**Purpose**
- We run mobility trials for space clients and build our own test vehicles.
- We need a four-wheeled planetary rover prototype with an arm that collects sample tubes. We build one a year.

**Driving**
- At least 75 mm/s on the flat.
- Climb, cross and stand still on 20° slopes of loose sand.
- Turn on the spot and drive sideways.
- Keep four wheels on the ground with one on a 300 mm rock; pass over 250 mm rocks between the wheels.

**Sampling**
- Pick a 0.1 kg tube, 23 mm across and 150 mm long, off level ground 300 mm ahead of the front wheels. Carry at least two.

**Limits**
- Up to 160 kg, for our lifting table.
- Parked without its camera head: 2.1 m long, 1.8 m wide at any steering angle, 2.0 m high.
- 24 V on board; 3 hours at a mean of 250 W.
- Fine dry sand and dust.
- Emergency stop to ISO 13850, on the vehicle and by radio. After a stop the rover must not roll, nor the arm fall freely.

**Must fit**
- Sprung mesh tyres on trial: 550 x 200 mm, inner face at 271 mm radius. Two end hoops, bore 332 mm, 168 mm over their outer faces, twelve 4.5 mm holes on a 344 mm circle. Flat ground may press the mesh in by 60 mm at most. Tyre change within an hour.
- Camera head, up to 2 kg: six M5 on a 76 mm circle, at least 1.6 m above ground.
- Motion trackers, two M4 at 28 mm: one on the mast, one outside each wheel, steering with it but not spinning.

**Cost and making**
- Parts and outside work below €130,000, without tyres.
- Our shop machines, welds, prints and wires; suppliers cast, mould, forge, cut sheet, spin, coat, lay up composites and make circuit boards.

**Design reasoning**

**What the ground asks**

I size everything at the 160 kg limit, 1.57 kN. On a 20° slope gravity pulls with 0.54 kN. I allow 0.2 of the normal load for rolling in loose sand, another 0.30 kN. Four wheels of 275 mm radius then need 0.83 kN x 0.275 m / 4 = 57 N m each on average. With the centre of mass assumed 0.7 m up, the lower two carry about 0.69 of the load and may need 79 N m.

With one wheel hanging free, the vehicle stands on a diagonal, so a single wheel can carry half the weight, 0.79 kN. The hardest side load comes when the rover drives sideways against a rock: each wheel then pushes across its leg with all that its gear can pass.

**Keeping four wheels down**

Sprung suspension at each wheel would need long travel and would let the body sway under the arm. I use two rigid rockers, one a side, coupled so that the body takes their mean angle. The wheelbase is 1,344 mm and the track 1,030 mm. A 300 mm rock under one wheel needs asin(300/1,344) = 13° between the rockers.

The coupling could be a bevel gearbox in the cross tube or a bar across the rear. The gearbox would carry 0.79 kN x 0.672 m = 0.53 kN m from each side, and would be a special item for one vehicle. The bar turns that into link forces of 0.53 / 0.44 m = 1.2 kN, which rod ends rated at 14 kN carry easily. It meets rubber buffers after 13°, with about 23° between the rockers by then. One wheel can so stand about 520 mm above the plane of the others. At the mass limit a free-hanging wheel loads a buffer with 2 x 1.2 kN x 386 / 305 = 3.0 kN.

The legs are 60 x 3 mm tubes of 6061-T6. At the hub's outer saddle the worst bending is 0.79 kN x 0.51 m from weight plus 0.55 kN x 0.69 m from a wheel at peak torque. That is 0.78 kN m on 7.3 cm³, or 107 MPa against a yield near 240. The tubes are sawn and clamped, so there is no weld to soften them, and pins stop them turning.

**A wheel that steers under itself**

Sideways driving needs 90° of steering. I put the steering axis through the middle of the tyre, so drive thrust doesn't twist the steering. That leaves a fork, an inboard upright or an outboard one. A fork blocks the wheel's removal. With an inboard upright, a tracker outside the wheel would spin. The outboard upright carries the tracker on its own face and lets the wheel come off inward. The price is width, and an upright exposed to rocks.

The wheel drive reaches into the wheel from the upright. A 100 W motor with a 12:1 planetary stage feeds a size 25 strain wave set of 100:1, rated at 67 N m and 150 peak. Its 300 rpm becomes 3 rpm, or 86 mm/s on the ground. The motor could give 2.4 x 100 = 240 N m before losses, so the servo drives must limit current to protect the gears. A spring-applied brake holds 0.4 N m at the motor, far above the 37 N m a wheel needs on the slope once it is geared up.

Steering on the spot takes about 0.39 kN x 0.8 x 0.07 m = 22 N m, assuming a 70 mm scrub radius; a wheel with half the weight takes twice that. A size 17 set gives 24 rated and 54 peak. At 1,500:1 in all it needs no brake.

The steering shaft's joint to the leg takes the peak thrust, 150 / 0.275 = 545 N, at 0.905 m above ground: 494 N m. Three M8 screws of class 10.9 clamp it with 75 kN on a face 55 mm outside and 35 inside, which opens at 75 kN x 9.7 mm = 720 N m.

All eight actuators and the differential bar turn on the same crossed roller bearing, 35 x 95 x 15 mm. One size to buy and one set of seats to machine serve the cost limit.

**Protecting the trial tyre**

Two laser-cut rings clamp the tyre's hoops, and a spun barrel slides through the hoops' bore. Twelve folded stops inside form a drum. Its flats lie at 218 mm radius and its corners at 225, so flat ground presses the mesh in by 46 to 53 mm before it is held. The rings alone would stop it only after about 71.

**Reaching the ground**

I buy the six-axis arm, a 24 V Kinova Gen3; developing six joints for one vehicle would eat the budget. On the deck, its shoulder would stand 1,185 mm up. With the tool pointing down, the wrist must come to 307 mm, a drop of 878 mm, and upper arm and forearm together reach only 724. So the arm's base points forward from the front plate, 573 mm above ground. At full stretch it then picks a tube 420 mm ahead of the tyres.

Level and stretched, arm, gripper and tube ask about 3.1 kg m x 9.81 = 30.4 N m of a shoulder rated at 32. This arm has no brakes. Parked, its wrist lies in a printed cradle; stopped in mid-pick, it sinks slowly against its shorted motor windings.

**Body, making and wiring**

A welded and machined frame would be stiffer, but it costs fixtures and is hard to alter between trials. The cost limit decides for sawn slotted profile, a laser-cut floor and screwed panels. Milled 7075 goes where joints concentrate load: uprights, steering arms, hub plates and the rear plate. Drive housings are turned, so bearing and gear seats share an axis. Dishes and barrels are spun from sheet, which needs only mandrels. Covers and the clamps of the mast's fittings are sintered nylon, since one vehicle a year never pays for a mould.

The mast is a 56 x 2 mm aluminium tube, with the head's seat at 1.79 m. A 24 V, 40 Ah battery holds 960 Wh. Both stops act on a two-channel relay that drops two contactors in series; only a reset button closes them again.

Through open holes the fan would blow dust over the electronics, and more would drift in at the outlet. Both therefore carry the same bought 120 mm filter, a foam mat between two grilles. The grommets' 16 mm bores, which let the plugs pass, would gape round cables of 2.8 to 6.5 mm, so soft sealing putty fills them. It also closes the side panels' notches over the floor's bolts, as one panel serves two bays and some notches stay empty, and the 1 mm gap round the mast's spine in the floor.

Servo drives sit on the legs, so one cable with supply and CAN runs from the body to each leg. The motor cables loop round the steering unit with slack for 90° each way.

I build the chassis first, then the rockers and the differential. The corners follow with their actuators, then mast, arm, camera frame and antenna boom, and last the wheels and lid. The corners' looms go in with their motors, the other harnesses once the units that they join are in place. Putty then closes the body's grommets round their cables, the side panels' notches and the gap round the mast's spine. A corner comes off by three screws, with its loom whole. For a tyre change the wheel comes off by twelve M5 screws; then rings, dish, barrel and stops come off.

**Check against the brief**

- Speed: 86 mm/s by calculation on an unpressed tyre, against 75. The rolling radius under load has to be measured; below 239 mm the motors need a faster planetary stage.
- 20° slope: climbing and crossing to be tested, for grip and for heat, as the lower wheels may need 79 N m, above the rated 67 but within the peak of 150. The gear maker's limit for average torque must exceed 79 N m, or a larger set is needed. The brakes hold by calculation; whether the sand does is to be tested.
- Turning on the spot and sideways: range met, 90° each way; steering torque in deep sand to be tested.
- Rock under one wheel: met, about 520 mm of articulation. Climbing onto such a rock is to be tested.
- Rocks between wheels: met on firm, level ground. The hanging cameras clear 312 mm, and 259 with the tyres on their stops. In loose sand, sinking by more than those last 9 mm would miss the 250, so it must be measured and the camera frame raised to suit.
- Tube pick: reach met, 420 mm; the rack holds three tubes. The shoulder has only 5% to spare, so a full-stretch lift is to be tested. The gripper's missing cover, and any dust jacket on the arm, must first be added to that sum.
- Run time: met by calculation, 960 / 250 = 3.8 hours.
- Mass: 125 kg is my planning estimate. A tally of parts comes nearer 141 kg; both are under 160, and it is to be weighed.
- Size: met, 1.90 m long, 1.58 m wide with wheels crosswise, 1.79 m high.
- Dust: not met yet, and to be tested once it is mended. The wheel, steering and rocker bearings are sealed, the body's fan and outlet have filters, and its grommets, the side panels' notches and the gap round the mast's spine are closed with putty. But the links' ball ends and the gripper's screw and guide rods lie open, and the servo drives on the legs are open boards. All of these must be covered before release, and the model doesn't have the covers. Still to be worked out are boots that follow the ball ends' tilt in less than 6 mm beside each eye, a cover for screw and rods that leaves the fingers their travel right up to the gripper frame's walls, and housings for the drives that let out both their cables and their heat. Nor is the bought arm's sealing against dust shown: its maker's rating has to be checked, and a jacket added if it falls short. Body and drives then have to be checked for heat at full load.
- Emergency stop: to be tested to ISO 13850, including how fast the arm sinks. The standard wants yellow behind the red button, so the stop box is bought in yellow.
- Tyre: fit met, with 168 mm between the seats, a 324 mm barrel in the 332 mm bore and twelve M4 on 344 mm; pressing-in met on flat ground, 53 mm at most against 60; a stone beside the stops' 63 mm crowns can go deeper. The one-hour change is to be tested.
- Camera head: met, six M5 on 76 mm, 1.79 m up against 1.6. Its 2 kg bend the mast with 20 N x 1.0 m at most, or 4.5 MPa.
- Trackers: met, two M4 at 28 mm on the mast and on each upright's cover.
- Cost: not costed, so not shown. Parts and outside work must be priced against the €130,000 before release.

design.py (build123d, millimetres) builds the pieces and their assembly, and ends with product, the parts list, where each made piece names the folder of its shop programs. Part 1 of 5:

FILE: design.py
"""Four-wheeled sample fetch rover: spring tyres, steered and driven corners, two rockers with a differential bar, mast and six-axis arm."""
import math
from bisect import bisect
from collections import defaultdict
from itertools import accumulate
from types import SimpleNamespace as Sizes

from build123d import *


# +x is the rover's left and -y its front.
PX, NX, PY, NY, PZ, NZ = (1, 0, 0), (-1, 0, 0), (0, 1, 0), (0, -1, 0), (0, 0, 1), (0, 0, -1)
CUT = Mode.SUBTRACT

# Metric screws
PITCH = {2: 0.4, 3: 0.5, 4: 0.7, 5: 0.8, 6: 1, 8: 1.25, 10: 1.5}
CLEAR = {2: 2.4, 3: 3.4, 4: 4.5, 5: 5.5, 6: 6.6, 8: 9}
COUNTERBORE = {3: 6.5, 4: 8, 5: 10, 6: 11}
PILOT = {2.9: 2.3, 4.2: 3.3}  # holes for thread-forming screws in nylon
PLAY, TIGHT, LEAD = 0.025, 0.03, 0.5  # radial play of a spigot, interference of a press fit, lead-in chamfer
SQUEEZE = 0.6  # oversize of a rubber bush
WASHERS = {"Washer M4": (9, 4.3, 0.8), "Washer M6": (12, 6.4, 1.6), "Large washer M6": (18, 6.4, 1.6),  # ISO 7089, ISO 7093
           "Washer M8": (16, 8.4, 1.6), "Heavy washer M6": (17, 6.4, 3)}  # DIN 6340
CLINCH = Sizes(hole=5.4, d=7.9, h=2, shank=0.9)  # self-clinching nut M4

# Running gear
TRACK, WHEELBASE, TYRE_R = 1030, 1344, 275
ROCKER_X, PIVOT_Z, LEG_RISE = 386, 612, 25
STEER_RANGE = 90  # the stop pins lie 5 degrees beyond it
ROCKER_RANGE = 12  # what the short links' ball ends allow

# Wheel, along its axle, outboard positive
SPRINGS, SPRING_SLANT, SPRING_W, SPRING_T, SPRING_LAYER = 120, 38, 4.6, 1.2, 2.8
TYRE_ARCH = [(79, 197), (98, 224), (92, 248), (76, 262), (52, 271), (0, TYRE_R)]  # half width, radius
BEAD_IN, BEAD_OUT, BEAD_BORE = 82.5, 84, 332
RING_OD, RING_ID, RING_T, RING_SEAM, RIM_SCREWS, RIM_SCREW_R = 400, 320, 5, 1.2, 12, 172
BARREL_T, BARREL_BEND, BARREL_HOLE, BARREL_SCREWS, BARREL_SCREW_R, RIM_FLANGE_R = 2, 4, 278, 6, 148, 184
BUMP = Sizes(foot=165, knee=182, crown=217, slope=35, leg_w=85, crown_w=110, land=6)  # the stop inside the tyre
DISH_T, DISH_FACE, DISH_FLAT_R, DISH_CONE_R, DISH_BORE = 4, -78, 106, 138, 84
HUB_D, HUB_T, HUB_RECESS, HUB_SCREWS, HUB_SCREW_R, HUB_CAP_SCREW_R = 118, 16, -63, 12, 52, 12

# Output bearing and lip seal of all eight actuators; the differential bar turns on the same bearing
ROLLER = Sizes(bore=35, od=95, w=15, race=66, inner_r=22.5, outer_r=41.5, n=8, seal_recess=0.5)
SEAL = Sizes(bore=55, od=68, w=8)
# Strain wave sets of sizes 17 and 25, with the bores and holes of their data sheets, and gear motors; z = 0 is the circular spline's seat, the motor is above
WAVE_RATIO = 100
STEER = Sizes(name="Steering", od=60, w=6.5, screw_r=27, m=3, cup=21.4, pitch_d=43.2, boss=27.2, boss_t=4, bore=11, out_r=9.5, out_n=6, hub=18.8, rise=4.6,
              shaft=8, key=0, flat=3.5, set_screw=5, gear_l=34, motor_d=40, motor_l=46, out_screw=10, spline_screw=25)
DRIVE = Sizes(name="Wheel", od=85, w=10, screw_r=37.5, m=4, cup=21.8, pitch_d=63.5, boss=40, boss_t=5.5, bore=20, out_r=15, out_n=8, hub=25, rise=5.2,
              shaft=11, key=4, flat=5, set_screw=6, gear_l=30, motor_d=60, motor_l=24, out_screw=12, spline_screw=30)
SPLINE_SCREWS, ADAPTER_T, ADAPTER_FLOOR, SHIM_T, SET_SCREW_ANGLES = 12, 13.5, 4, 0.2, (105, 195)
GEARHEAD_D, MOTOR_PILOT, MOTOR_SCREW_R, BRAKE_D, BRAKE_L = 42, 22, 16, 42, 22
CENTRING = 0.005  # radial play of the two spigots that centre a wave generator; its Oldham hub takes up what is left
LEAD_BUSH = Sizes(hole=14, bore=9, l=5)  # slit, and put round a motor's two cables once their plugs have passed the hole

# Wheel drive, along the axle
DRIVE_D, DRIVE_BORE, DRIVE_BEARING, DRIVE_CUP = 107, 98, -47, -20
DRIVE_CAP_D, DRIVE_CAP_T, DRIVE_CAP_SCREW_R, FOOT_SCREW_R, FOOT_PILOT, DRIVE_LEAD_R = 115, 8, 53, 24, 20, 26

# Wheel bracket: outward from the steering axis, and up from the axle
UPRIGHT_IN, UPRIGHT_OUT, BRACKET_W, UPRIGHT_WEB, UPRIGHT_WALL = 114, 142, 80, 5, 7
BRACKET_Z, TOP_ARM_T, TOP_ARM_L, TOP_RING_D, TOP_RING_T = 424, 24, 214, 118, 32
GUSSET_T, GUSSET_FOOT = 3, 342
GUSSET_ARM_SCREWS = [(u, BRACKET_Z + TOP_ARM_T / 2) for u in (140, 170, 200)]
GUSSET_LEG_SCREWS = [((UPRIGHT_IN + UPRIGHT_OUT) / 2, w) for w in (358, 383, 408)]
GUSSET_JIG_HOLES = [(u - 11, w) for u, w in GUSSET_ARM_SCREWS]
GUSSET_COVER_SCREWS = [(190, 408), (156, 370)]
COVER_T, COVER_SEAM, COVER_SCREWS = 5, 290, (60, 160, 260)
CABLE_DROP, CABLE_POST_U, CABLE_POST_D, CABLE_POST_H = 84, 98, 10, 82
PLUG_COVER = Sizes(at=106, l=88, w=68, h=14, ear=3, screw_x=39, screw_y=28)
RING_RECESS, RING_RECESS_T = 82, 7
TRACKER_MOUNT_D, TRACKER_MOUNT_L, TRACKER_SPAN, TRACKER_SCREW = 76, 46, 102, 14

# Steering unit, up from the underside of the top arm
STEER_D, STEER_FLANGE_D, STEER_FLANGE_T, STEER_FLANGE_R, STEER_TOP, STEER_TOP_R = 68, 90, 10, 39.5, 162, 28.5
STEER_CUP, STEER_BEARING, STEER_LEAD_Z, STEER_SPIGOT, STEER_FLANGE_SCREWS, STEER_TOP_SCREWS = 161, 171, 55, 48, 16, 12
KINGPIN = Sizes(head=48, head_t=5, socket=12, roof=12, recess=40, screw_r=10.5, dowel_r=12)
GASKET_T, GASKET_GAP = 2, 1.3  # foam between the collar and its lid
COLLAR_D, COLLAR_Z, COLLAR_FLOOR, COLLAR_SPLIT, COLLAR_TOP, LOBE_D = 103, 160, 170, 182, 204, 54
ENCODER_U, PULLEY_BIG, PULLEY_SMALL, BELT_Z, BELT_W = 68.8, 63.2, 37.7, 188, 6  # GT2 belt of 300 on 100 and 60 teeth
STOP_PIN_R, STOP_PIN_ANGLE = 46.5, 52
STEER_ARM_Z, STEER_ARM_T, STEER_ARM_W, STEER_BOSS_D, STEER_BLEND, CABLE_HOLE_U, CABLE_HOLE_D = 206, 30, 44, 62, 9, -55, 16

# Rocker: stations are measured along a leg from the pivot
LEG_D, LEG_WALL, LEG_START, LEG_END = 60, 3, 56, 815
LEG_CLAMP = Sizes(d=70, start=-89, end=35, half=46, ear=14, seat=13.5, screw_y=40, screws=(-75, -43, -11, 21), pad=37, pad_half=33, pad_start=-39)  # from the steering axis
LEG_CAP_D, LEG_CAP_L = 66, 36
SADDLE_T, SADDLE_GAP, SADDLE_BACK, SADDLE_EAR, SADDLES_AT = 20, 1, 8, 6, (72, 170)
LEG_PIN_D, LEG_PIN_L = 8, 14
HUB_PLATE_T, HUB_PLATE_R, HUB_SLEEVE_D, HUB_SPIGOT, SENSOR_COVER_R, SENSOR_COVER_H = 10, 56, 86, 78, 47, 20
HUB_HALF = LEG_D / 2 + SADDLE_BACK
HUB_FACE = HUB_HALF + HUB_PLATE_T
PIVOT_BEARING = Sizes(bore=40, od=68, w=15)  # 6008
CROSS_D, CROSS_WALL, CROSS_HALF, AXLE_START, AXLE_BOLT_X, AXLE_BORE, AXLE_SHOULDER, AXLE_NOSE = 50, 4, 325, 265, 295, 30, 48, 12
TRAY_AT, TRAY_L, TRAY_FOOT, TRAY_TOP, TRAY_SIDE, TRAY_CLAMP_PITCH, TRAY_T, SHEET_T = 358, 146, 43, 190, 37, 110, 3, 2
SERVO, SERVO_HEIGHTS = Sizes(l=100, w=60, h=24, board=8, screw_x=42, screw_y=22), (84, 150)

LOOM_D, TRUNK_D, LOOM_TIE_AT, TRUNK_TIE_AT, SENSOR_TIE_AT = 12.5, 6.8, 560, 222, 232

# Differential
LINK_AT, LINK_DROP, LINK_D, LINK_TUBE_L, BALL_W = 457, 62, 17, 92, 22
LINK_Y = LINK_AT * math.cos(math.radians(LEG_RISE)) + LINK_DROP * math.sin(math.radians(LEG_RISE))
LINK_TOP = PIVOT_Z + LINK_AT * math.sin(math.radians(LEG_RISE)) - LINK_DROP * math.cos(math.radians(LEG_RISE))
BAR_Z, BAR_T, BAR_MID_R, BAR_END_R = 602, 16, 30, 15
BAR_RANGE, BAR_HUB_D, BAR_RECESS, BAR_PIN_D, BAR_PILOT = 14, 105, 6, 58, 20  # its swing, and the seats of its crossed roller bearing
BAR_Y = LINK_Y + BALL_W / 2
BUFFER = Sizes(at=305, meets=13, d=50, h=20, stud=14, block_w=44, block_h=32, bolt_x=13, bolt_z=10)

# Body
RAIL = Sizes(a=30, slot=8.2, lip=2.2, cavity=16.5, deep=9, bore=6.8, m=6)  # profile 30, slot 8
POST = Sizes(a=20, slot=5.2, lip=1.8, cavity=11, deep=6.1, bore=4.2, m=4)  # profile 20, slot 5
RAIL_X, FRONT_Y, RAIL_END, FLOOR_Z, FLOOR_T, BOX_H, POST_PITCH = 238, -398, 410, 690, 3, 205, 353
RAIL_Z, DECK_Z, BOX_HALF = FLOOR_Z - RAIL.a / 2, FLOOR_Z + FLOOR_T, RAIL_X + POST.a / 2
POSTS_Y = [FRONT_Y + POST.a / 2 + k * POST_PITCH for k in range(4)]
REAR_Y, LID_Z = POSTS_Y[-1] + POST.a / 2, DECK_Z + BOX_H
FRONT_PANEL_T, PANEL_SCREWS_Z, PANEL_TUCK = 4, (715, 795, 875), 4
PANEL_Y = FRONT_Y - FRONT_PANEL_T
PLATE_T, PLATE_BOTTOM, PLATE_POCKET, REAR_PLATE_T = 12, 536, 7, 10
PLATE_Y = FRONT_Y - PLATE_T
KNEE_T, KNEE_L, KNEE_SCREWS_Z, KNEE_BOLTS = 12, 100, (640, 600, 558), (45, 80)
HANGER_BOLT, FLOOR_BOLT_Y = 60, 370
FLOOR_BOLTS_Y = [*(FRONT_Y + y for y in KNEE_BOLTS), -HANGER_BOLT, HANGER_BOLT, FLOOR_BOLT_Y]
STRINGER_X, STRINGER_BOLTS_Y = RAIL_X - RAIL.a, (HANGER_BOLT, FLOOR_BOLT_Y, 520, REAR_Y - 22)
LOWER_RAIL = Sizes(x=RAIL_X + SADDLE_T / 2 + POST.a / 2, z=624, start=32, bolt=44)
FAN = Sizes(y=-205, z=797, side=120, t=25, pitch=105, guard=7)
GLANDS_Y, GLAND_Z = (-4, 26), 780
GROMMET_HOLE = 20
FRONT_GROMMETS = {"arm supply": (-212, 880), "arm data": (-206, 850), "right camera": (103, 846), "left camera": (214, 846), "mast": (214, 878)}
REAR_GROMMET, ISOLATOR_AT, CHARGE_AT, RESET_AT, OUTLET_AT = (-180, 860), (110, 800), (0, 850), (185, 860), (-90, 780)

# Inside the body
BOARD = Sizes(y=0, l=210, w=130, t=2, lift=10, screw_x=(-100, 0, 100), screw_y=60)
BOARD_PLUGS = {"battery": ("J1", -85, 45), "rear right": ("J2", 8, -42), "front right": ("J3", 26, -42), "arm": ("J4", 44, -42), "rear left": ("J5", 62, -42),
               "front left": ("J6", 80, -42), "main": ("J7", -50, -42), "vision": ("J8", -32, -42), "switch": ("J9", -14, -42), "stop": ("J10", -92, 22),
               "radio": ("J11", -92, 8), "fan": ("J12", -80, -48), "contactors": ("J13", -26, 39.8), "safety": ("J14", -92, 32), "charge": ("J15", -40, 13)}
BATTERY = Sizes(y=300, l=260, w=170, h=130, strap=55, strap_w=25, foot=24, pad=6, lift=4)  # the straps squeeze the foam pads from 6 to 4
COMPUTER = Sizes(l=130, w=150, h=55, at=[(-115, -220), (45, -220)])
SWITCH = Sizes(l=56, w=150, h=40, at=[(175, -220)])
SAFETY = Sizes(l=45, w=100, h=80, at=[(140, 135)])
CONTACTOR = Sizes(d=44, h=58, foot=6, screw_y=28, stud_x=11, at=[(-20, 140), (60, 140)])
RACK_AT, RACK_PITCH, REGRIP_AT, TUBE_D, TUBE_L = (-90, -170), 60, (60, -300), 23, 150
RACK_H, RACK_PLAY, FUNNEL_W, FUNNEL_H = 50, 1, 5, 16

# Mast
MAST_X, MAST_Y, MAST_D, MAST_WALL, MAST_FOOT, MAST_TOP = 183, -450, 56, 2, 720, 1786
MAST_CLAMP_Z, MAST_CLAMP_H, MAST_BOLT_X, MAST_BOLT_Z = 757, 56, 35, 16
SPINE = Sizes(w=62, t=12, foot=PLATE_BOTTOM - 1, screws=(PLATE_BOTTOM + 4, FLOOR_Z - 4))
CAMERA_CLAMP_Z, STOP_Z, PRISM_Z, ACCESS_Z, RADIO_Z, GREEN_Z, HEAD_CLAMP_Z = 816, 1052, 1242, 1312, 1530, 1630, 1715
STEREO_BASE, STEREO_TILT, STEREO_AHEAD, STEREO_DROP, STEREO_NOSE, CAMERA_BAR_T = 160, 20, 52, 20, 15.5, 10
MAST_TIES, MAST_TIE_ANGLE = {"low": (950, 9.2), "middle": (1105, 9.2), "high": (1370, 4.6)}, 25  # height and bundle
MAST_PAD, GREEN_REACH, PRISM_REACH, STOP_GLAND = 36, 82, 90, (6, 18, 42)

# Camera frame under the front, antenna boom at the rear
HANG_X, HANG_TOP, HANG_Z, HANG_REAR, HANG_FRONT, ACTION_Y, ACTION_SPAN = -5, 760, 383, -365, -720, -600, 36
HANG_Y = PLATE_Y - RAIL.a / 2
CLIP = Sizes(y=-380, d=12, w=14, t=2, reach=22)  # the P-clip on the right rail
BOOM = Sizes(a=20, wall=2, post_x=-212, foot=760, z=1123, tip=-497, antenna=-479, strut=170, slope=30, stand_off=70, bolts=(780, 870))

# Arm: catalogue lengths, and the angles at which it is parked
ARM_X, ARM_Z, ARM_SCREW_R = -153, 573, 35
BASE_L, SHOULDER_L, UPPER_L, FORE_L, WRIST_L, FLANGE_L, SIDE_STEP = 156.4, 128.4, 410, 208.4, 105.9, 61.5, 5.4
BIG = Sizes(r=46, band=20, motor_d=60, motor_l=20)
SMALL = Sizes(r=35, band=12, motor_d=44, motor_l=15)
SHELL = 2.5
ARM_POSE = {"arm base": -7, "shoulder": 80, "elbow": 134, "forearm roll": -3, "wrist pitch": -119, "tool roll": 0}
# The base and both rolls are held to one full turn, though their slip rings would let them turn on
ARM_LIMIT = {"arm base": 180, "shoulder": 129, "elbow": 148, "forearm roll": 180, "wrist pitch": 120, "tool roll": 180}
CRADLE = Sizes(x0=-190, x1=14, z0=732, z1=920, t=6, mid=-116, half=62, low=759, lip=775, reach=138, top_reach=58, rest=880, rest_reach=69, play=0.7,
               screws=[(-150, 742), (-50, 742), (-2, 880), (-160, 860)])  # the trough under the wrist and the rib behind the hand

# Gripper, out from the tool flange (ISO 9409-1-50-4-M6)
TOOL_PILOT, TOOL_SCREW_R, TOOL_PLATE_D, TOOL_PLATE_T, WRIST_CAMERA_X, WRIST_CAMERA_SCREW = 31.5, 25, 84, 10, -82, 18
GRIP = Sizes(half=38, wall=8, w=32, floor=8, top=62, screw_z=36, rod_z=53, rod_y=9, rod_d=4, finger_t=10, gap=16, groove=128, tip=138, nut_d=9, nut_flat=4, guide_d=8, guide_bar=9, guide_l=36)
TAG_Z, TAG_SIDE, TAG_T = 108, 48, 2


# ---------------------------------------------------------------- features

def circle_of(r, n, z, start=0):
    return [(r * math.cos(a), r * math.sin(a), z) for a in (math.radians(start + 360 * k / n) for k in range(n))]


def radially(r, z, angles):
    """Spots on a cylinder about z, each with the way inward."""
    return [(circle_of(r, 1, z, a)[0], circle_of(-1, 1, 0, a)[0]) for a in angles]


def corners_of(x, y, z):
    return [(i * x, j * y, z) for i in (-1, 1) for j in (-1, 1)]


def facing(spot, way):
    return Plane(origin=spot, z_dir=way).location


def chamfered(points):
    """The corners (r, z) of a section; a third figure breaks that corner."""
    out = []
    for k, p in enumerate(points):
        for q in (points[k - 1], points[(k + 1) % len(points)]) if len(p) > 2 else (None,):
            f = p[2] / math.dist(p[:2], q[:2]) if q else 0
            out.append((p[0] + (q[0] - p[0]) * f, p[1] + (q[1] - p[1]) * f) if q else p)
    return out


def outline(points, plane=Plane.XY, r=0):
    with BuildSketch(plane) as sketch:
        with BuildLine():
            Polyline(*points, close=True)
        make_face()
        if r:
            fillet(sketch.vertices(), r)
    return sketch.sketch


def turned(*points, mode=Mode.ADD):
    """Revolves a section about z."""
    revolve(outline(chamfered(points), Plane.XZ), Axis.Z, mode=mode)


def prism(points, z0, z1, r=0, plane=Plane.XY, mode=Mode.ADD):
    extrude(outline(points, plane.offset(z0), r), z1 - z0, dir=plane.z_dir, mode=mode)


def block(x0, x1, y0, y1, z0, z1, r=0, mode=Mode.ADD):
    prism([(x0, y0), (x1, y0), (x1, y1), (x0, y1)], z0, z1, r, mode=mode)


def pegs(d, spots, way, length, mode=Mode.ADD):
    with Locations(*[facing(p, way) for p in spots]):
        Cylinder(d / 2, length, align=(Align.CENTER, Align.CENTER, Align.MIN), mode=mode)


def disc(d, z0, z1, x=0, y=0, mode=Mode.ADD):
    pegs(d, [(x, y, z0)], PZ, z1 - z0, mode)


def sleeve(od, bore, z0, z1):
    turned((bore / 2, z0), (od / 2, z0), (od / 2, z1), (bore / 2, z1))


def lobed(d, lobe_d, reach, z0, z1, mode=Mode.ADD):
    """Two circles along x, joined by their tangents."""
    s = (d - lobe_d) / 2 / reach
    c, way = math.sqrt(1 - s * s), math.copysign(1, reach)
    a, b = (d / 2 * s, d / 2 * c), (reach + lobe_d / 2 * s, lobe_d / 2 * c)
    with BuildSketch(Plane.XY.offset(z0)) as sketch:
        with BuildLine():
            ThreePointArc(a, (-way * d / 2, 0), (a[0], -a[1]))
            ThreePointArc(b, (reach + way * lobe_d / 2, 0), (b[0], -b[1]))
            Line(a, b)
            Line((a[0], -a[1]), (b[0], -b[1]))
        make_face()
    extrude(sketch.sketch, z1 - z0, dir=PZ, mode=mode)


def drilled(d, spots, way, depth, kind="through"):
    """Holes that start at spots; kind: through, blind, flat, milled, reamed or reamed blind."""
    pegs(d, spots, way, depth, CUT)
    if kind == "reamed blind":
        pegs(d - 0.2, spots, way, depth + 1, CUT)


def cleared(m, spots, way, depth, sunk=0):
    """Clearance holes for metric screws, counterbored if sunk."""
    drilled(CLEAR[m], spots, way, depth)
    if sunk:
        drilled(COUNTERBORE[m], spots, way, sunk, "flat")


def tapped(m, spots, way, depth, kind="blind"):
    """Metric threads; kind: blind (drilled three pitches deeper), through, or cored (the stock has the hole)."""
    pegs(m, spots, way, depth, CUT)
    if kind == "blind":
        pegs(m - PITCH[m], spots, way, depth + 3 * PITCH[m], CUT)


def sheet_section(points, t, r, plane=Plane.XY):
    """Sheet along a centre line, bent at an inside radius r."""
    ways, sides = [(Vector(b) - Vector(a)).normalized() for a, b in zip(points, points[1:])], []
    for hand in (1, -1):
        normals = [Vector(-w.Y, w.X) * hand for w in ways]
        shifts = [normals[0], *((a + b) / (1 + a.dot(b)) for a, b in zip(normals, normals[1:])), normals[-1]]
        sides.append([Vector(p) + s * (t / 2) for p, s in zip(points, shifts)])
    with BuildSketch(plane) as sketch:
        with BuildLine():
            Polyline(*sides[0], *sides[1][::-1], close=True)
        make_face()
        for k in range(1, len(points) - 1) if r else ():
            left = ways[k - 1].cross(ways[k]).Z > 0
            for side, radius in zip(sides, (r, r + t) if left else (r + t, r)):
                fillet(sketch.vertices().sort_by_distance(side[k])[0], radius)
    return sketch.sketch


def folded(points, t, width):
    """Sheet along a centre line in xy, bent at an inside radius of one thickness."""
    extrude(sheet_section(points, t, t), width / 2, both=True)


def slotted(p):
    """The outline of a square profile with a T-slot in each face."""
    h, floor = p.a / 2, p.a / 2 - p.deep
    web = p.a / 18
    half = [(p.slot / 2, h), (p.slot / 2, h - p.lip), (p.cavity / 2, h - p.lip), (p.cavity / 2, p.cavity / 2 + web), (floor - web, floor)]
    side = [(h, h - 1), (h - 1, h), *half, *[(-x, y) for x, y in half[::-1]]]
    return [(x * c - y * s, x * s + y * c) for c, s in ((1, 0), (0, 1), (-1, 0), (0, -1)) for x, y in side]


def profile(p, length):
    prism(slotted(p), 0, length)
    disc(p.bore, 0, length, mode=CUT)


def pinch_spot(d, z=0):
    return (-d / 2 - 11, -8, z)


def pinch_ring(d, h, screws=(0,)):
    """Adds a slit ring round a tube on z, with its lugs toward -x, and bores what is there."""
    disc(d + 9, -h / 2, h / 2)
    block(-d / 2 - 18, -d / 2, -8, 12, -h / 2, h / 2)
    disc(d + 0.1, -h, h, mode=CUT)
    block(-d, 0, -1, 1, -h, h, mode=CUT)
    drilled(PILOT[4.2], [pinch_spot(d, z) for z in screws], PY, 20)
    drilled(CLEAR[4], [pinch_spot(d, z) for z in screws], PY, 8)


def sockets(table):
    """Sinks the mouths of a bought unit's sockets."""
    for plug, spot, way in table.values():
        with Locations(Plane(origin=spot, x_dir=socket_row(way), z_dir=way).location):
            Box(*PLUGS[plug], align=(Align.CENTER, Align.CENTER, Align.MAX), mode=CUT)


def socket_row(way):
    return PY if way[0] else PX


PLUGS = {"Micro-Fit 2x1": (4.4, 7.4, 7), "Micro-Fit 2x2": (7.4, 7.4, 7), "Micro-Fit 2x3": (10.4, 7.4, 7), "Mini-Fit 2x1": (10.1, 5.9, 10), "RJ45": (12, 7.2, 14), "USB-A": (13, 5.7, 13),
         "USB-C": (12, 7, 7), "SMA": (6.4, 6.4, 6), **{f"JST GH {n}": (1.7 + 1.25 * n, 4.7, 4) for n in (5, 6, 8)},
         **{f"pluggable 3.81 {n}": (1.4 + 3.81 * n, 11.6, 8) for n in (2, 4)}}
SERVO_SOCKETS = {"power": ("Micro-Fit 2x3", (SERVO.l / 2, -17, 14), PX), "feedback": ("JST GH 8", (SERVO.l / 2, 2, 14), PX), "sensor": ("JST GH 5", (SERVO.l / 2, 20, 14), PX),
                 "bus a": ("Micro-Fit 2x2", (-SERVO.l / 2, -18, 14), NX), "bus b": ("Micro-Fit 2x2", (-SERVO.l / 2, 18, 14), NX),
                 "aux": ("JST GH 5", (-SERVO.l / 2, 0, 14), NX)}
COMPUTER_SOCKETS = {name: (plug, (x, y, COMPUTER.h), PZ) for name, plug, x, y in [
    ("supply", "Micro-Fit 2x2", 0, 55), ("lan", "RJ45", 25, 15), ("usb 1", "USB-A", 10, -20), ("usb 2", "USB-A", 45, -20), ("antenna", "SMA", -45, 55)]}
SWITCH_SOCKETS = {"supply": ("Micro-Fit 2x1", (0, 64, SWITCH.h), PZ), **{f"port {k + 1}": ("RJ45", (0, 40 - 25 * k, SWITCH.h), PZ) for k in range(5)}}
SAFETY_SOCKETS = {name: (f"pluggable 3.81 {n}", (0, y, SAFETY.h), PZ) for name, n, y in (("chain", 4, -38), ("contactor 1", 4, -13), ("contactor 2", 4, 13), ("reset", 2, 38))}
FLANGE_SOCKETS = {"gripper": ("JST GH 6", (36, 0, FLANGE_L - 22), PX), "camera": ("JST GH 6", (0, 36, FLANGE_L - 22), PY)}
STEREO_SOCKETS = {"data": ("USB-C", (0, 0, -34), NZ)}
ACCESS_SOCKETS = {"lan": ("RJ45", (14, 15, -110), NZ)}
ARM_SOCKETS = {"supply": ("Mini-Fit 2x1", (0, -11, 0), NZ), "lan": ("RJ45", (0, 9, 0), NZ)}


# ---------------------------------------------------------------- wheel

def tyre_spring(hand, sink):
    slant, (_, foot), wide = math.radians(SPRING_SLANT), TYRE_ARCH[0], TYRE_ARCH[1][0]
    with BuildPart() as spring:
        with BuildSketch(Plane.XZ.rotated((SPRING_SLANT * hand, 0, 0))):
            with BuildLine():
                arches = []
                for depth in (sink, sink + SPRING_T):
                    half = [(z * (1 - depth / wide), foot + (r - foot) * (1 - depth / (TYRE_R - foot))) for z, r in TYRE_ARCH]
                    whole = half + [(-z, r) for z, r in half[-2::-1]]
                    arches.append([(math.sqrt(r * r - (z * math.tan(slant)) ** 2), z / math.cos(slant)) for z, r in whole])
                    for k in range(0, len(whole) - 1, 2):
                        ThreePointArc(*arches[-1][k:k + 3])
                for end in (0, -1):
                    Line(arches[0][end], arches[1][end])
            make_face()
        extrude(amount=SPRING_W / 2, dir=PY, both=True)
    return spring.part


def make_spring_tyre():
    # The springs' ends are crimped in the lips of two aluminium hoops
    with BuildPart() as tyre:
        for s in (-1, 1):
            edge = RING_OD / 2 - 1
            turned((BEAD_BORE / 2, s * BEAD_IN), (edge - 5, s * BEAD_IN), (edge - 5, s * (BEAD_IN - 8)), (edge, s * (BEAD_IN - 8)), (edge, s * BEAD_OUT), (BEAD_BORE / 2, s * BEAD_OUT))
        cleared(4, circle_of(RIM_SCREW_R, RIM_SCREWS, BEAD_OUT), NZ, 2 * BEAD_OUT)
    layers = tyre_spring(1, 0), tyre_spring(-1, SPRING_LAYER)
    return tyre.part.fuse(Compound([layer.rotate(Axis.Z, 360 * k / SPRINGS) for layer in layers for k in range(SPRINGS)]))


def make_rim_ring():
    with BuildPart() as ring:
        sleeve(RING_OD, RING_ID, 0, RING_T)
        cleared(4, circle_of(RIM_SCREW_R, RIM_SCREWS, RING_T), NZ, RING_T)
        with Locations((0, 0, RING_T)), PolarLocations((RING_OD + RING_ID) / 4, RIM_SCREWS, 180 / RIM_SCREWS):
            Box((RING_OD - RING_ID) / 2 + 2, RING_SEAM, 0.6, mode=CUT)
    return ring.part


BUMP_LEG = BEAD_IN - SHEET_T / 2
BUMP_TOP = BUMP_LEG - (BUMP.crown - BUMP.knee) / math.tan(math.radians(BUMP.slope))


def bump_flare(s):
    """Where one flank of a bump stop starts to widen, and where it has the crown's width."""
    knee, top = Vector(BUMP.knee, s * BUMP_LEG), Vector(BUMP.crown, s * BUMP_TOP)
    land = (top - knee).normalized() * BUMP.land
    return knee + land, top - land


def make_bump_stop():
    half = [(BUMP.foot, BUMP_LEG), (BUMP.knee, BUMP_LEG), (BUMP.crown, BUMP_TOP)]
    with BuildPart() as stop:
        folded(half + [(x, -y) for x, y in half[::-1]], SHEET_T, BUMP.crown_w)
        for s in (-1, 1):
            start, end = bump_flare(s)
            flank = Plane(origin=start, x_dir=end - start, z_dir=(end - start).cross(Vector(PZ)))
            for narrow, wide in ((k * BUMP.leg_w / 2, k * BUMP.crown_w / 2) for k in (-1, 1)):
                prism([(-30, narrow), (0, narrow), ((end - start).length, wide), (-30, 2 * wide)], -25, 25, plane=flank, mode=CUT)
            drilled(CLINCH.hole, [(RIM_SCREW_R, s * BEAD_IN, 0)], (0, -s, 0), SHEET_T)
    return stop.part


def make_rim_barrel():
    # It slides through the tyre's hoops from outboard, and is screwed to the dish.
    r, floor, flange = (RING_ID + BARREL_T) / 2, BARREL_T / 2 - BEAD_OUT, BEAD_OUT + BARREL_T / 2
    with BuildPart() as barrel:
        revolve(sheet_section([(BARREL_HOLE / 2, floor), (r, floor), (r, flange), (RIM_FLANGE_R, flange)], BARREL_T, BARREL_BEND, Plane.XZ), Axis.Z)
        cleared(4, circle_of(RIM_SCREW_R, RIM_SCREWS, BEAD_OUT + BARREL_T), NZ, BARREL_T)
        cleared(4, circle_of(BARREL_SCREW_R, BARREL_SCREWS, -BEAD_OUT), PZ, BARREL_T)
    return barrel.part


DISH_RIM = -BEAD_OUT - DISH_T
DISH_LINE = [(r, z + DISH_T / 2) for r, z in ((DISH_BORE / 2, DISH_FACE), (DISH_FLAT_R, DISH_FACE), (DISH_CONE_R, DISH_RIM), (RIM_FLANGE_R, DISH_RIM))]


def make_wheel_dish():
    with BuildPart() as dish:
        revolve(sheet_section(DISH_LINE, DISH_T, 0, Plane.XZ), Axis.Z)
        cleared(5, circle_of(HUB_SCREW_R, HUB_SCREWS, DISH_FACE), PZ, DISH_T)
        cleared(4, circle_of(RIM_SCREW_R, RIM_SCREWS, DISH_RIM) + circle_of(BARREL_SCREW_R, BARREL_SCREWS, DISH_RIM), PZ, DISH_T)
    return dish.part


# ---------------------------------------------------------------- parts of both actuators

def inner_holes(z):
    return circle_of(ROLLER.inner_r, ROLLER.n, z, 22.5)


def outer_holes(z):
    return circle_of(ROLLER.outer_r, ROLLER.n, z, 22.5)


def make_output_bearing_inner_ring():
    race, mid = ROLLER.race / 2, ROLLER.w / 2
    with BuildPart() as ring:
        turned((ROLLER.bore / 2, 0, LEAD), (race - 2, 0), (race - 2, mid - 4), (race + 2, mid), (race - 2, mid + 4), (race - 2, ROLLER.w), (ROLLER.bore / 2, ROLLER.w, LEAD))
        tapped(4, inner_holes(0), PZ, ROLLER.w, "through")
    return ring.part


def make_output_bearing_outer_ring():
    # It carries a seal on each face, as the differential's bearing lies open to the sand
    race, mid, seal = ROLLER.race / 2 + 0.05, ROLLER.w / 2, ROLLER.seal_recess
    half = [(ROLLER.od / 2, 0, LEAD), (race + 1, 0), (race + 1, seal), (race - 2, seal), (race - 2, mid - 4)]
    with BuildPart() as ring:
        turned(*half, (race + 2, mid), *[(p[0], ROLLER.w - p[1], *p[2:]) for p in half[::-1]])
        cleared(4, outer_holes(0), PZ, ROLLER.w)
    return ring.part


def make_lip_seal():
    r, R = SEAL.bore / 2 - 0.3, SEAL.od / 2 + 0.1  # lip and jacket as moulded
    with BuildPart() as seal:
        turned((R, 0), (R, SEAL.w), (r + 1, SEAL.w), (r, 2), (r + 1, 1), (r + 2.5, SEAL.w - 2), (R - 1.5, SEAL.w - 2), (R - 1.5, 0))
    return seal.part


def circular_spline(g):
    with BuildPart() as spline:
        turned((g.pitch_d / 2, 0), (g.od / 2, 0, 0.3), (g.od / 2, g.w, 0.3), (g.pitch_d / 2, g.w))
        cleared(g.m, circle_of(g.screw_r, SPLINE_SCREWS, 0), PZ, g.w)
    return spline.part


def flexspline(g):
    r, floor = g.pitch_d / 2 - 0.15, -g.cup
    with BuildPart() as cup:
        turned((g.bore / 2, floor), (g.boss / 2, floor), (g.boss / 2, floor + 1), (r, floor + 1, 2), (r, g.w), (r - 0.8, g.w), (r - 0.8, floor + 1.7, 1.6),
               (g.boss / 2, floor + 1.7), (g.boss / 2, floor + g.boss_t), (g.bore / 2, floor + g.boss_t))
        cleared(g.m, circle_of(g.out_r, g.out_n, floor), PZ, g.boss_t)
    return cup.part


def friction_shim(g):
    """Diamond-coated foil under the flexspline: its screws of class 12.9 then carry twice the peak torque."""
    with BuildPart() as shim:
        sleeve(g.boss, g.bore + 0.4, -SHIM_T, 0)
        cleared(g.m, circle_of(g.out_r, g.out_n, 0), NZ, SHIM_T)
    return shim.part


def make_hub_friction_shim():
    # One lies on each face of a wheel bearing's inner ring: 8 screws x 4 kN x 0.5 x 22.5 mm hold 360 N m, against a peak of 150.
    with BuildPart() as shim:
        sleeve(SEAL.bore - 2, ROLLER.bore + 1, 0, SHIM_T)
        cleared(4, inner_holes(0), PZ, SHIM_T)
    return shim.part


def set_screws(g, r):
    return radially(r, g.w + g.rise / 2, SET_SCREW_ANGLES)


def wave_generator(g):
    r, top = g.pitch_d / 2 - 1.05, g.w - 0.3
    with BuildPart() as plug:
        turned((g.shaft / 2, 0), (r, 0, LEAD), (r, top), (r - 1.5, top), (r - 1.5, top - 2), (r - 4.5, top - 2), (r - 4.5, top), (g.hub / 2, top),
               (g.hub / 2, g.w + g.rise), (g.shaft / 2, g.w + g.rise))
        if g.key:
            block(0, g.shaft / 2 + 1.8, -g.key / 2, g.key / 2, 0, g.w + g.rise, mode=CUT)  # keyway, DIN 6885
        for spot, way in set_screws(g, g.hub / 2):
            tapped(g.m, [spot], way, g.hub / 2 - g.flat, "through")
    return plug.part


def motor_adapter(g):
    top, r = g.w + ADAPTER_T, g.od / 2 - CENTRING
    with BuildPart() as adapter:
        recess = math.ceil(g.pitch_d / 2 + 1)
        turned((recess, g.w), (r, g.w, LEAD), (r, top, 0.3), (MOTOR_PILOT / 2, top, LEAD), (MOTOR_PILOT / 2, top - ADAPTER_FLOOR), (recess, top - ADAPTER_FLOOR))
        cleared(g.m, circle_of(g.screw_r, SPLINE_SCREWS, top), NZ, ADAPTER_T)
        cleared(3, circle_of(MOTOR_SCREW_R, 4, top, 45), NZ, ADAPTER_FLOOR)
        for spot, way in set_screws(g, r):
            drilled(2.5, [spot], way, r - recess + 1)  # for the set screws' key
    return adapter.part


def make_wheel_motor_adapter():
    return motor_adapter(DRIVE)


def make_steering_motor_adapter():
    return motor_adapter(STEER)


def gear_motor(g):
    """Gearhead, motor and encoder, from the mounting face."""
    end = g.gear_l + g.motor_l
    with BuildPart() as case:
        turned((7.03, -2), (MOTOR_PILOT / 2 - CENTRING, -2, 0.3), (MOTOR_PILOT / 2 - CENTRING, 0), (GEARHEAD_D / 2, 0, LEAD), (GEARHEAD_D / 2, g.gear_l), (g.motor_d / 2, g.gear_l),
               (g.motor_d / 2, end, LEAD), (0, end), (0, 16), (7.03, 16))
        tapped(3, circle_of(MOTOR_SCREW_R, 4, 0, 45), PZ, 8)
    return case.part


def gear_motor_shaft(g):
    shoulder = g.w + g.rise
    with BuildPart() as shaft:
        disc(g.shaft - 0.02, 0.2, shoulder)
        disc(14, shoulder, g.w + ADAPTER_T + 15.9)
        if g.key:
            block(0, g.shaft / 2 + 1.5, 0.01 - g.key / 2, g.key / 2 - 0.01, 1, shoulder)
        with Locations(*[Rot(0, 0, a) * Pos(g.flat + 1, 0, shoulder / 2) for a in SET_SCREW_ANGLES]):
            Box(2, g.shaft, shoulder, mode=CUT)  # a flat for each set screw
    return shaft.part


def make_wheel_brake():
    with BuildPart() as brake:
        r = BRAKE_D / 2
        turned((0, 0), (r, 0), (r, 3), (r - 3, 3), (r - 3, 7), (r, 7), (r, BRAKE_L, 1), (0, BRAKE_L))
    return brake.part


# ---------------------------------------------------------------- wheel drive

DRIVE_SEAT = DRIVE_CUP + SHIM_T + DRIVE.cup
DRIVE_END = UPRIGHT_IN - DRIVE_CAP_T
DRIVE_BEARING_BACK = DRIVE_BEARING + ROLLER.w
HUB_SEAT = DISH_FACE + DISH_T
SEAL_CAP_FACE = HUB_SEAT + HUB_T + 1


def make_wheel_hub():
    pilot, spigot, face = DISH_BORE / 2 - 0.1, ROLLER.bore / 2 - 0.01, DRIVE_BEARING - SHIM_T
    with BuildPart() as hub:
        turned((8, HUB_RECESS), (pilot - 3, HUB_RECESS), (pilot - 3, DISH_FACE), (pilot, DISH_FACE, LEAD), (pilot, HUB_SEAT), (HUB_D / 2, HUB_SEAT, LEAD),
               (HUB_D / 2, HUB_SEAT + HUB_T, LEAD), (SEAL.bore / 2, HUB_SEAT + HUB_T), (SEAL.bore / 2, face, 1), (spigot, face),
               (spigot, DRIVE_BEARING + 6, LEAD), (8, DRIVE_BEARING + 6))
        tapped(5, circle_of(HUB_SCREW_R, HUB_SCREWS, HUB_SEAT), PZ, 10)
        cleared(4, inner_holes(HUB_RECESS), PZ, DRIVE_BEARING - HUB_RECESS, sunk=6.5)
        tapped(3, circle_of(HUB_CAP_SCREW_R, 4, HUB_RECESS, 45), PZ, 7)
    return hub.part


def make_hub_cap():
    with BuildPart() as cap:
        turned((0, 0), (38, 0, LEAD), (38, 2), (22, 2), (22, 5, LEAD), (0, 5))
        cleared(3, circle_of(HUB_CAP_SCREW_R, 4, 5, 45), NZ, 5, sunk=3)
    return cap.part


def make_seal_cap():
    spigot, back = ROLLER.od / 2 - PLAY, DRIVE_BEARING - 2.5
    with BuildPart() as cap:
        turned((SEAL.od / 2, SEAL_CAP_FACE, LEAD), (DRIVE_D / 2, SEAL_CAP_FACE, LEAD), (DRIVE_D / 2, back), (spigot, back), (spigot, DRIVE_BEARING, LEAD), (SEAL.od / 2, DRIVE_BEARING))
        cleared(4, outer_holes(SEAL_CAP_FACE), PZ, DRIVE_BEARING - SEAL_CAP_FACE, sunk=4.5)
    return cap.part


def make_output_flange():
    spigot, pilot, face = ROLLER.bore / 2 - 0.01, DRIVE.bore / 2 - 0.01, DRIVE_BEARING_BACK + SHIM_T
    with BuildPart() as flange:
        turned((0, face - 6), (spigot, face - 6, LEAD), (spigot, face), (29, face, LEAD), (29, DRIVE_CUP, LEAD), (pilot, DRIVE_CUP), (pilot, DRIVE_CUP + 4, LEAD), (0, DRIVE_CUP + 4))
        cleared(4, inner_holes(DRIVE_CUP), NZ, DRIVE_CUP - face, sunk=6.5)
        tapped(4, circle_of(DRIVE.out_r, DRIVE.out_n, DRIVE_CUP), NZ, 8)
    return flange.part


def make_drive_housing():
    nose, waist = DRIVE_BEARING - 2, 33
    with BuildPart() as housing:
        turned((ROLLER.od / 2, nose, LEAD), (DRIVE_D / 2, nose, LEAD), (DRIVE_D / 2, DRIVE_END - 14), (DRIVE_CAP_D / 2, DRIVE_END - 14, LEAD), (DRIVE_CAP_D / 2, DRIVE_END, LEAD),
               (DRIVE_BORE / 2, DRIVE_END, LEAD), (DRIVE_BORE / 2, DRIVE_SEAT + 14), (DRIVE.od / 2, DRIVE_SEAT + 14, LEAD), (DRIVE.od / 2, DRIVE_SEAT), (waist, DRIVE_SEAT),
               (waist, DRIVE_BEARING_BACK, 1.5), (ROLLER.od / 2, DRIVE_BEARING_BACK))
        tapped(4, outer_holes(DRIVE_BEARING_BACK), PZ, 11)
        tapped(4, circle_of(DRIVE.screw_r, SPLINE_SCREWS, DRIVE_SEAT), NZ, 8)
        tapped(4, circle_of(DRIVE_CAP_SCREW_R, 8, DRIVE_END, 22.5), NZ, 10)
    return housing.part


def make_drive_end_cap():
    spigot, pilot = DRIVE_BORE / 2 - PLAY, FOOT_PILOT / 2 - PLAY
    with BuildPart() as cap:
        turned((0, DRIVE_END - 2), (spigot, DRIVE_END - 2, LEAD), (spigot, DRIVE_END), (DRIVE_CAP_D / 2 + 1, DRIVE_END, LEAD), (DRIVE_CAP_D / 2 + 1, UPRIGHT_IN, LEAD), (pilot, UPRIGHT_IN),
               (pilot, UPRIGHT_IN + 4, LEAD), (0, UPRIGHT_IN + 4))
        cleared(4, circle_of(DRIVE_CAP_SCREW_R, 8, UPRIGHT_IN, 22.5), NZ, DRIVE_CAP_T, sunk=4.5)
        tapped(6, circle_of(FOOT_SCREW_R, 6, UPRIGHT_IN, 30), NZ, DRIVE_CAP_T + 2, "through")
        drilled(LEAD_BUSH.hole, [(DRIVE_LEAD_R, 0, UPRIGHT_IN)], NZ, DRIVE_CAP_T + 2)
    return cap.part


# ---------------------------------------------------------------- wheel bracket

def cover_holes(z):
    return [(x, s * (BRACKET_W - UPRIGHT_WALL) / 2, z) for x in COVER_SCREWS for s in (-1, 1)]


def plug_cover_holes(z):
    return [(PLUG_COVER.at + x, y, z) for x, y, _ in corners_of(PLUG_COVER.screw_x, PLUG_COVER.screw_y, 0)]


def make_upright():
    """x runs up from the axle and z outward; the channel is the cable way."""
    half, web = BRACKET_W / 2, UPRIGHT_IN + UPRIGHT_WEB
    inside, slot = half - UPRIGHT_WALL, LEAD_BUSH.hole / 2
    with BuildPart() as upright:
        block(0, BRACKET_Z, -half, half, UPRIGHT_IN, UPRIGHT_OUT)
        disc(BRACKET_W, UPRIGHT_IN, UPRIGHT_OUT)
        lobed(2 * inside, 2 * inside, GUSSET_FOOT - inside, web, UPRIGHT_OUT, CUT)
        block(COVER_SEAM, BRACKET_Z - 8, -20, 20, web, UPRIGHT_OUT, 9, CUT)
        disc(FOOT_PILOT, UPRIGHT_IN, web, mode=CUT)
        block(DRIVE_LEAD_R - slot, DRIVE_LEAD_R + 22, -slot, slot, UPRIGHT_IN, web, slot - 0.1, CUT)
        block(PLUG_COVER.at - 34, PLUG_COVER.at + 38, -18, 18, UPRIGHT_IN, web, 9, CUT)  # the motor's plugs are reached through here
        block(BRACKET_Z - 68, BRACKET_Z - 26, -slot, slot, UPRIGHT_IN, web, slot - 0.1, CUT)  # the cable leaves here
        cleared(6, circle_of(FOOT_SCREW_R, 6, web, 30), NZ, UPRIGHT_WEB)
        tapped(3, cover_holes(UPRIGHT_OUT), NZ, 7)
        tapped(3, plug_cover_holes(UPRIGHT_IN), PZ, UPRIGHT_WEB, "through")
        for s in (-1, 1):
            tapped(6, [(w, s * half, u) for u, w in GUSSET_LEG_SCREWS], (0, -s, 0), 11)
    return upright.part


def make_plug_cover():
    c, top = PLUG_COVER, UPRIGHT_IN - PLUG_COVER.h
    with BuildPart() as cover:
        block(c.at - c.l / 2, c.at + c.l / 2, -c.w / 2, c.w / 2, top, UPRIGHT_IN, 5)
        fillet(cover.edges().group_by(Axis.Z)[0], 3)
        with BuildSketch(Plane.XY.offset(top)):
            with Locations((c.at, 0)), GridLocations(c.l, c.w, 2, 2):
                RectangleRounded(c.l - 2 * c.screw_x + 8, c.w - 2 * c.screw_y + 8, 4)
        extrude(amount=c.h - c.ear, mode=CUT)
        block(c.at - c.l / 2 + 3, c.at + c.l / 2 - 3, -21, 21, top + 2.5, UPRIGHT_IN, 3, CUT)
        cleared(3, plug_cover_holes(UPRIGHT_IN), NZ, c.ear)
    return cover.part


def housing_screws(z):
    return circle_of(STEER_FLANGE_R, STEER_FLANGE_SCREWS, z, 180 / STEER_FLANGE_SCREWS)


def collar_screws(z):
    return circle_of(STEER_TOP_R, STEER_TOP_SCREWS, z, 180 / STEER_TOP_SCREWS)


def end_plate_screws(z):
    return circle_of((STEER_D + RING_RECESS) / 4, 4, z, 45)


def make_top_arm():
    half = BRACKET_W / 2
    with BuildPart() as arm:
        block(0, TOP_ARM_L, -half, half, 0, TOP_ARM_T)
        disc(TOP_RING_D, 0, TOP_ARM_T)
        fillet(arm.edges().filter_by(Axis.Z).filter_by_position(Axis.X, 1, TOP_RING_D / 2), 9)
        disc(TOP_RING_D, TOP_ARM_T, TOP_RING_T)
        disc(STEER_D, 0, TOP_RING_T, mode=CUT)
        disc(RING_RECESS, 0, RING_RECESS_T, mode=CUT)
        with BuildSketch():
            for k in range(4):
                SlotArc(Edge.make_circle(50, start_angle=90 * k - 26, end_angle=90 * k + 26), 9)
        extrude(amount=14, mode=CUT)
        block(130, TOP_ARM_L - 8, -21, 21, 4, TOP_ARM_T, 9, CUT)  # lightening pocket
        drilled(7, circle_of(50, 4, 0, 45), PZ, 12, "blind")
        drilled(LEAD_BUSH.hole, [(CABLE_DROP, 0, TOP_ARM_T)], NZ, TOP_ARM_T)
        tapped(4, housing_screws(TOP_RING_T), NZ, 10)
        tapped(5, [(CABLE_POST_U, 0, TOP_ARM_T)], NZ, 10)
        tapped(3, end_plate_screws(RING_RECESS_T), PZ, 7)
        for s in (-1, 1):
            tapped(6, [(u, s * half, w - BRACKET_Z) for u, w in GUSSET_ARM_SCREWS], (0, -s, 0), 11)
    return arm.part


def make_gusset():
    top = BRACKET_Z + TOP_ARM_T
    with BuildPart() as gusset:
        prism([(UPRIGHT_IN, GUSSET_FOOT), (UPRIGHT_OUT, GUSSET_FOOT), (TOP_ARM_L, BRACKET_Z), (TOP_ARM_L, top), (UPRIGHT_IN, top)], 0, GUSSET_T, 3)
        cleared(6, [(*p, 0) for p in GUSSET_ARM_SCREWS + GUSSET_LEG_SCREWS], PZ, GUSSET_T)
        drilled(5, [(*p, 0) for p in GUSSET_JIG_HOLES], PZ, GUSSET_T)
        cleared(3, [(*p, 0) for p in GUSSET_COVER_SCREWS], PZ, GUSSET_T)
    return gusset.part

def make_knee_cover():
    half, top, end, face = BRACKET_W / 2, BRACKET_Z + TOP_ARM_T + 0.3, TOP_ARM_L + 0.3, UPRIGHT_OUT + COVER_T
    lip = TOP_RING_D / 2 + 1
    with BuildPart() as cover:
        prism([(UPRIGHT_OUT, COVER_SEAM + 0.5), (face, COVER_SEAM + 0.5), (face, GUSSET_FOOT), (end + 3, BRACKET_Z - 2), (end + 3, top), (end, top + 3), (lip, top + 3), (lip, top),
               (end, top), (end, BRACKET_Z - 0.3), (end - 20, BRACKET_Z - 0.3), (UPRIGHT_OUT, GUSSET_FOOT + 22)], -half, half)
        block(0, CABLE_POST_U + 33, top, top + 3, -9, 9, mode=CUT)
        for s in (-1, 1):
            drilled(PILOT[2.9], [(*p, s * half) for p in GUSSET_COVER_SCREWS], (0, 0, -s), 9, "blind")
    return cover.part


def make_upright_cover():
    with BuildPart() as cover:
        block(0, COVER_SEAM, -BRACKET_W / 2, BRACKET_W / 2, 0, COVER_T)
        disc(BRACKET_W, 0, COVER_T)
        block(45, COVER_SEAM - 8, -30, 30, 0, 2, 6, CUT)
        cleared(3, cover_holes(0), PZ, COVER_T)
        pegs(8, circle_of(27, 3, 0, 60), NZ, 6)
        drilled(PILOT[2.9], circle_of(27, 3, COVER_T, 60), NZ, 10, "blind")
        disc(40, 0, COVER_T, mode=CUT)  # for the driver
    return cover.part


def make_tracker_mount():
    r, top = TRACKER_MOUNT_D / 2, TRACKER_MOUNT_L
    with BuildPart() as mount:
        turned((20, 0), (r, 0), (r, top, 1), (0, top), (0, top - 4), (r - 5, top - 4), (r - 5, 4), (20, 4))
        prism([(-21, 7), (21, 7), (21, top - 7), (-21, top - 7)], -r, r, 3, Plane.XZ, CUT)
        cleared(3, circle_of(27, 3, 0, 60), PZ, 4)
        drilled(8, circle_of(27, 3, top, 60), NZ, 4)
        cleared(4, [(0, s * TRACKER_SCREW, top) for s in (-1, 1)], NZ, 4)
    return mount.part


def make_motion_tracker():
    h = TRACKER_SPAN / 2
    with BuildPart() as tracker:
        with BuildSketch() as star:
            Rectangle(2 * h + 10, 2 * h + 10)
            with PolarLocations(h + 62, 4):
                Circle(74, mode=CUT)
            fillet(star.vertices(), 4)
        extrude(amount=20)
        fillet(tracker.edges().group_by(Axis.Z)[-1], 3)
        block(-22, 22, -26, 26, 20, 23, 8)
        tapped(4, [(0, s * TRACKER_SCREW, 0) for s in (-1, 1)], PZ, 8)
    return tracker.part


def make_tracker_marker():
    with BuildPart() as marker:
        with Locations((0, 0, 3.5)):
            Sphere(6)
        split(bisect_by=Plane.XY)
    return marker.part


def make_cable_post():
    # The steering loop is tied to its top
    with BuildPart() as post:
        turned((0, 0), (CABLE_POST_D / 2, 0, 0.3), (CABLE_POST_D / 2, CABLE_POST_H, 1.5), (0, CABLE_POST_H))
        tapped(5, [(0, 0, 0)], PZ, 10)
    return post.part


def make_lead_bush():
    with BuildPart() as bush:
        sleeve(LEAD_BUSH.hole + SQUEEZE, LEAD_BUSH.bore, -LEAD_BUSH.l / 2, LEAD_BUSH.l / 2)
    return bush.part


def make_steering_end_plate():
    # It keeps the sand that the tyre throws up out of the motor's room.
    with BuildPart() as plate:
        disc(RING_RECESS - 0.6, 0, SHEET_T)
        cleared(3, end_plate_screws(0), PZ, SHEET_T)
    return plate.part


# ---------------------------------------------------------------- steering unit

STEER_SEAT = STEER_CUP - SHIM_T - STEER.cup
STEER_BEARING_TOP = STEER_BEARING + ROLLER.w
STOP_PINS = [circle_of(STOP_PIN_R, 1, COLLAR_TOP, s * STOP_PIN_ANGLE)[0] for s in (-1, 1)]


def make_steering_housing():
    r, foot, waist, spigot = STEER_D / 2 - PLAY, TOP_RING_T, 22.5, STEER_SPIGOT / 2 - 0.01
    with BuildPart() as housing:
        turned((STEER.od / 2 + 0.5, foot - 3, LEAD), (r, foot - 3, LEAD), (r, foot), (STEER_FLANGE_D / 2, foot, LEAD), (STEER_FLANGE_D / 2, foot + STEER_FLANGE_T, LEAD),
               (r, foot + STEER_FLANGE_T), (r, STEER_TOP, LEAD), (spigot, STEER_TOP), (spigot, STEER_TOP + 3, 0.3), (waist, STEER_TOP + 3, 0.3), (waist, STEER_SEAT),
               (STEER.od / 2, STEER_SEAT), (STEER.od / 2, STEER_SEAT - 13), (STEER.od / 2 + 0.5, STEER_SEAT - 14))
        cleared(4, housing_screws(foot), PZ, STEER_FLANGE_T)
        tapped(4, collar_screws(STEER_TOP), NZ, 10)
        tapped(3, circle_of(STEER.screw_r, SPLINE_SCREWS, STEER_SEAT), PZ, 6)
        drilled(LEAD_BUSH.hole, [(r, 0, STEER_LEAD_Z)], NX, 6)
    return housing.part


def make_steering_collar():
    with BuildPart() as collar:
        lobed(COLLAR_D, LOBE_D, ENCODER_U, COLLAR_Z, COLLAR_SPLIT)
        disc(ROLLER.od, STEER_BEARING, COLLAR_SPLIT, mode=CUT)
        disc(ROLLER.race + 4, COLLAR_FLOOR, STEER_BEARING, mode=CUT)
        disc(STEER_D + 1, COLLAR_Z, STEER_TOP, mode=CUT)
        disc(STEER_SPIGOT, STEER_TOP, COLLAR_FLOOR, mode=CUT)
        disc(STEER_SPIGOT + 4, COLLAR_FLOOR - 4.5, COLLAR_FLOOR, mode=CUT)
        disc(30, COLLAR_FLOOR, COLLAR_SPLIT, ENCODER_U, mode=CUT)
        tapped(4, outer_holes(STEER_BEARING), NZ, STEER_BEARING - COLLAR_Z, "through")
        cleared(4, collar_screws(COLLAR_FLOOR), NZ, COLLAR_FLOOR - STEER_TOP, sunk=4.5)
        tapped(10, [(ENCODER_U, 0, COLLAR_FLOOR)], NZ, COLLAR_FLOOR - COLLAR_Z, "through")
    return collar.part


def make_collar_gasket():
    with BuildPart() as gasket:
        lobed(COLLAR_D, LOBE_D, ENCODER_U, 0, GASKET_T)
        lobed(COLLAR_D - 7.6, LOBE_D - 7.6, ENCODER_U, 0, GASKET_T, CUT)
    return gasket.part


def make_collar_lid():
    low, roof = COLLAR_SPLIT + GASKET_GAP, COLLAR_TOP - SEAL.w
    with BuildPart() as lid:
        lobed(COLLAR_D, LOBE_D, ENCODER_U, low, COLLAR_TOP)
        lobed(PULLEY_BIG + 7, PULLEY_SMALL + 7, ENCODER_U, low, roof, CUT)
        with BuildSketch(Plane.XY.offset(STEER_BEARING_TOP)):  # the land between the belt's strands
            SlotArc(Edge.make_circle(ROLLER.outer_r, start_angle=-22.5, end_angle=22.5), 8)
        extrude(amount=roof - STEER_BEARING_TOP)
        disc(ROLLER.od, low, STEER_BEARING_TOP, mode=CUT)
        disc(SEAL.od, roof, COLLAR_TOP, mode=CUT)
        cleared(4, outer_holes(COLLAR_TOP), NZ, COLLAR_TOP - STEER_BEARING_TOP, sunk=4.5)
        drilled(6 - TIGHT, STOP_PINS, NZ, 10, "reamed blind")
    return lid.part


KINGPIN_ROOF = STEER_ARM_Z + KINGPIN.socket
KINGPIN_TOP, KINGPIN_SEAT = KINGPIN_ROOF - 0.5, KINGPIN_ROOF + KINGPIN.roof


def kingpin_screws(z):
    return circle_of(KINGPIN.screw_r, 3, z)


def make_steering_shaft():
    # The kingpin. Three screws M8 of class 10.9 draw its head, the bearing's inner ring and the seal sleeve against the arm with 75 kN:
    # the stack stays shut to 720 N m, and a wheel at its peak torque puts 494 on it
    r, pilot, head, under = ROLLER.bore / 2 - 0.01, STEER.bore / 2 - 0.01, KINGPIN.head / 2, STEER_BEARING - KINGPIN.head_t
    with BuildPart() as shaft:
        turned((0, STEER_CUP - 3), (pilot, STEER_CUP - 3, LEAD), (pilot, STEER_CUP), (r, STEER_CUP, LEAD), (r, under), (head, under, LEAD), (head, STEER_BEARING, LEAD),
               (r, STEER_BEARING), (r, KINGPIN_TOP, 1), (0, KINGPIN_TOP))
        tapped(8, kingpin_screws(KINGPIN_TOP), NZ, 14)
        drilled(6 - TIGHT, [(-KINGPIN.dowel_r, 0, KINGPIN_TOP)], NZ, 10, "reamed blind")
        tapped(3, circle_of(STEER.out_r, STEER.out_n, STEER_CUP), PZ, 7)
    return shaft.part


def make_seal_sleeve():
    with BuildPart() as tube:
        turned((ROLLER.bore / 2, STEER_BEARING_TOP, LEAD), (SEAL.bore / 2, STEER_BEARING_TOP, LEAD), (SEAL.bore / 2, STEER_ARM_Z, 1), (ROLLER.bore / 2, STEER_ARM_Z, LEAD))
    return tube.part


def make_output_pulley():
    with BuildPart() as pulley:
        sleeve(PULLEY_BIG, SEAL.bore + 0.06, BELT_Z - 1, BELT_Z + BELT_W + 1)
    return pulley.part


def make_encoder_pulley():
    with BuildPart() as pulley:
        sleeve(PULLEY_SMALL, 6, BELT_Z - 1, BELT_Z + BELT_W + 1)
        sleeve(16, 6, BELT_Z - 8, BELT_Z - 1)
        tapped(3, [(8, 0, BELT_Z - 3.5)], NX, 6, "through")
    return pulley.part


def make_encoder_belt():
    with BuildPart() as belt:
        lobed(PULLEY_BIG + 1.6, PULLEY_SMALL + 1.6, ENCODER_U, BELT_Z, BELT_Z + BELT_W)
        lobed(PULLEY_BIG + 0.1, PULLEY_SMALL + 0.1, ENCODER_U, BELT_Z, BELT_Z + BELT_W, CUT)
    return belt.part


def make_steering_encoder():
    with BuildPart() as case:
        turned((0, -26), (11, -26, 1), (11, 0), (5, 0), (5, 9), (3.03, 9), (3.03, -8), (0, -8))
    return case.part


def make_steering_encoder_shaft():
    with BuildPart() as shaft:
        disc(5.98, -7.9, 34)
    return shaft.part


# The leg's axis where it passes the steering axis, in the steering unit's coordinates
LEG_CROSSING = (ROCKER_X - TRACK / 2, 0, PIVOT_Z + WHEELBASE / 2 * math.tan(math.radians(LEG_RISE)) - TYRE_R - BRACKET_Z)


def leg_clamp_place(hand):
    """x runs toward the steering axis, and z out along the leg."""
    return axes(LEG_CROSSING, PX, (0, *along_leg(hand, 1, 0)))


def leg_clamp_screws(x):
    return [(x, s * LEG_CLAMP.screw_y, z) for s in (-1, 1) for z in LEG_CLAMP.screws]
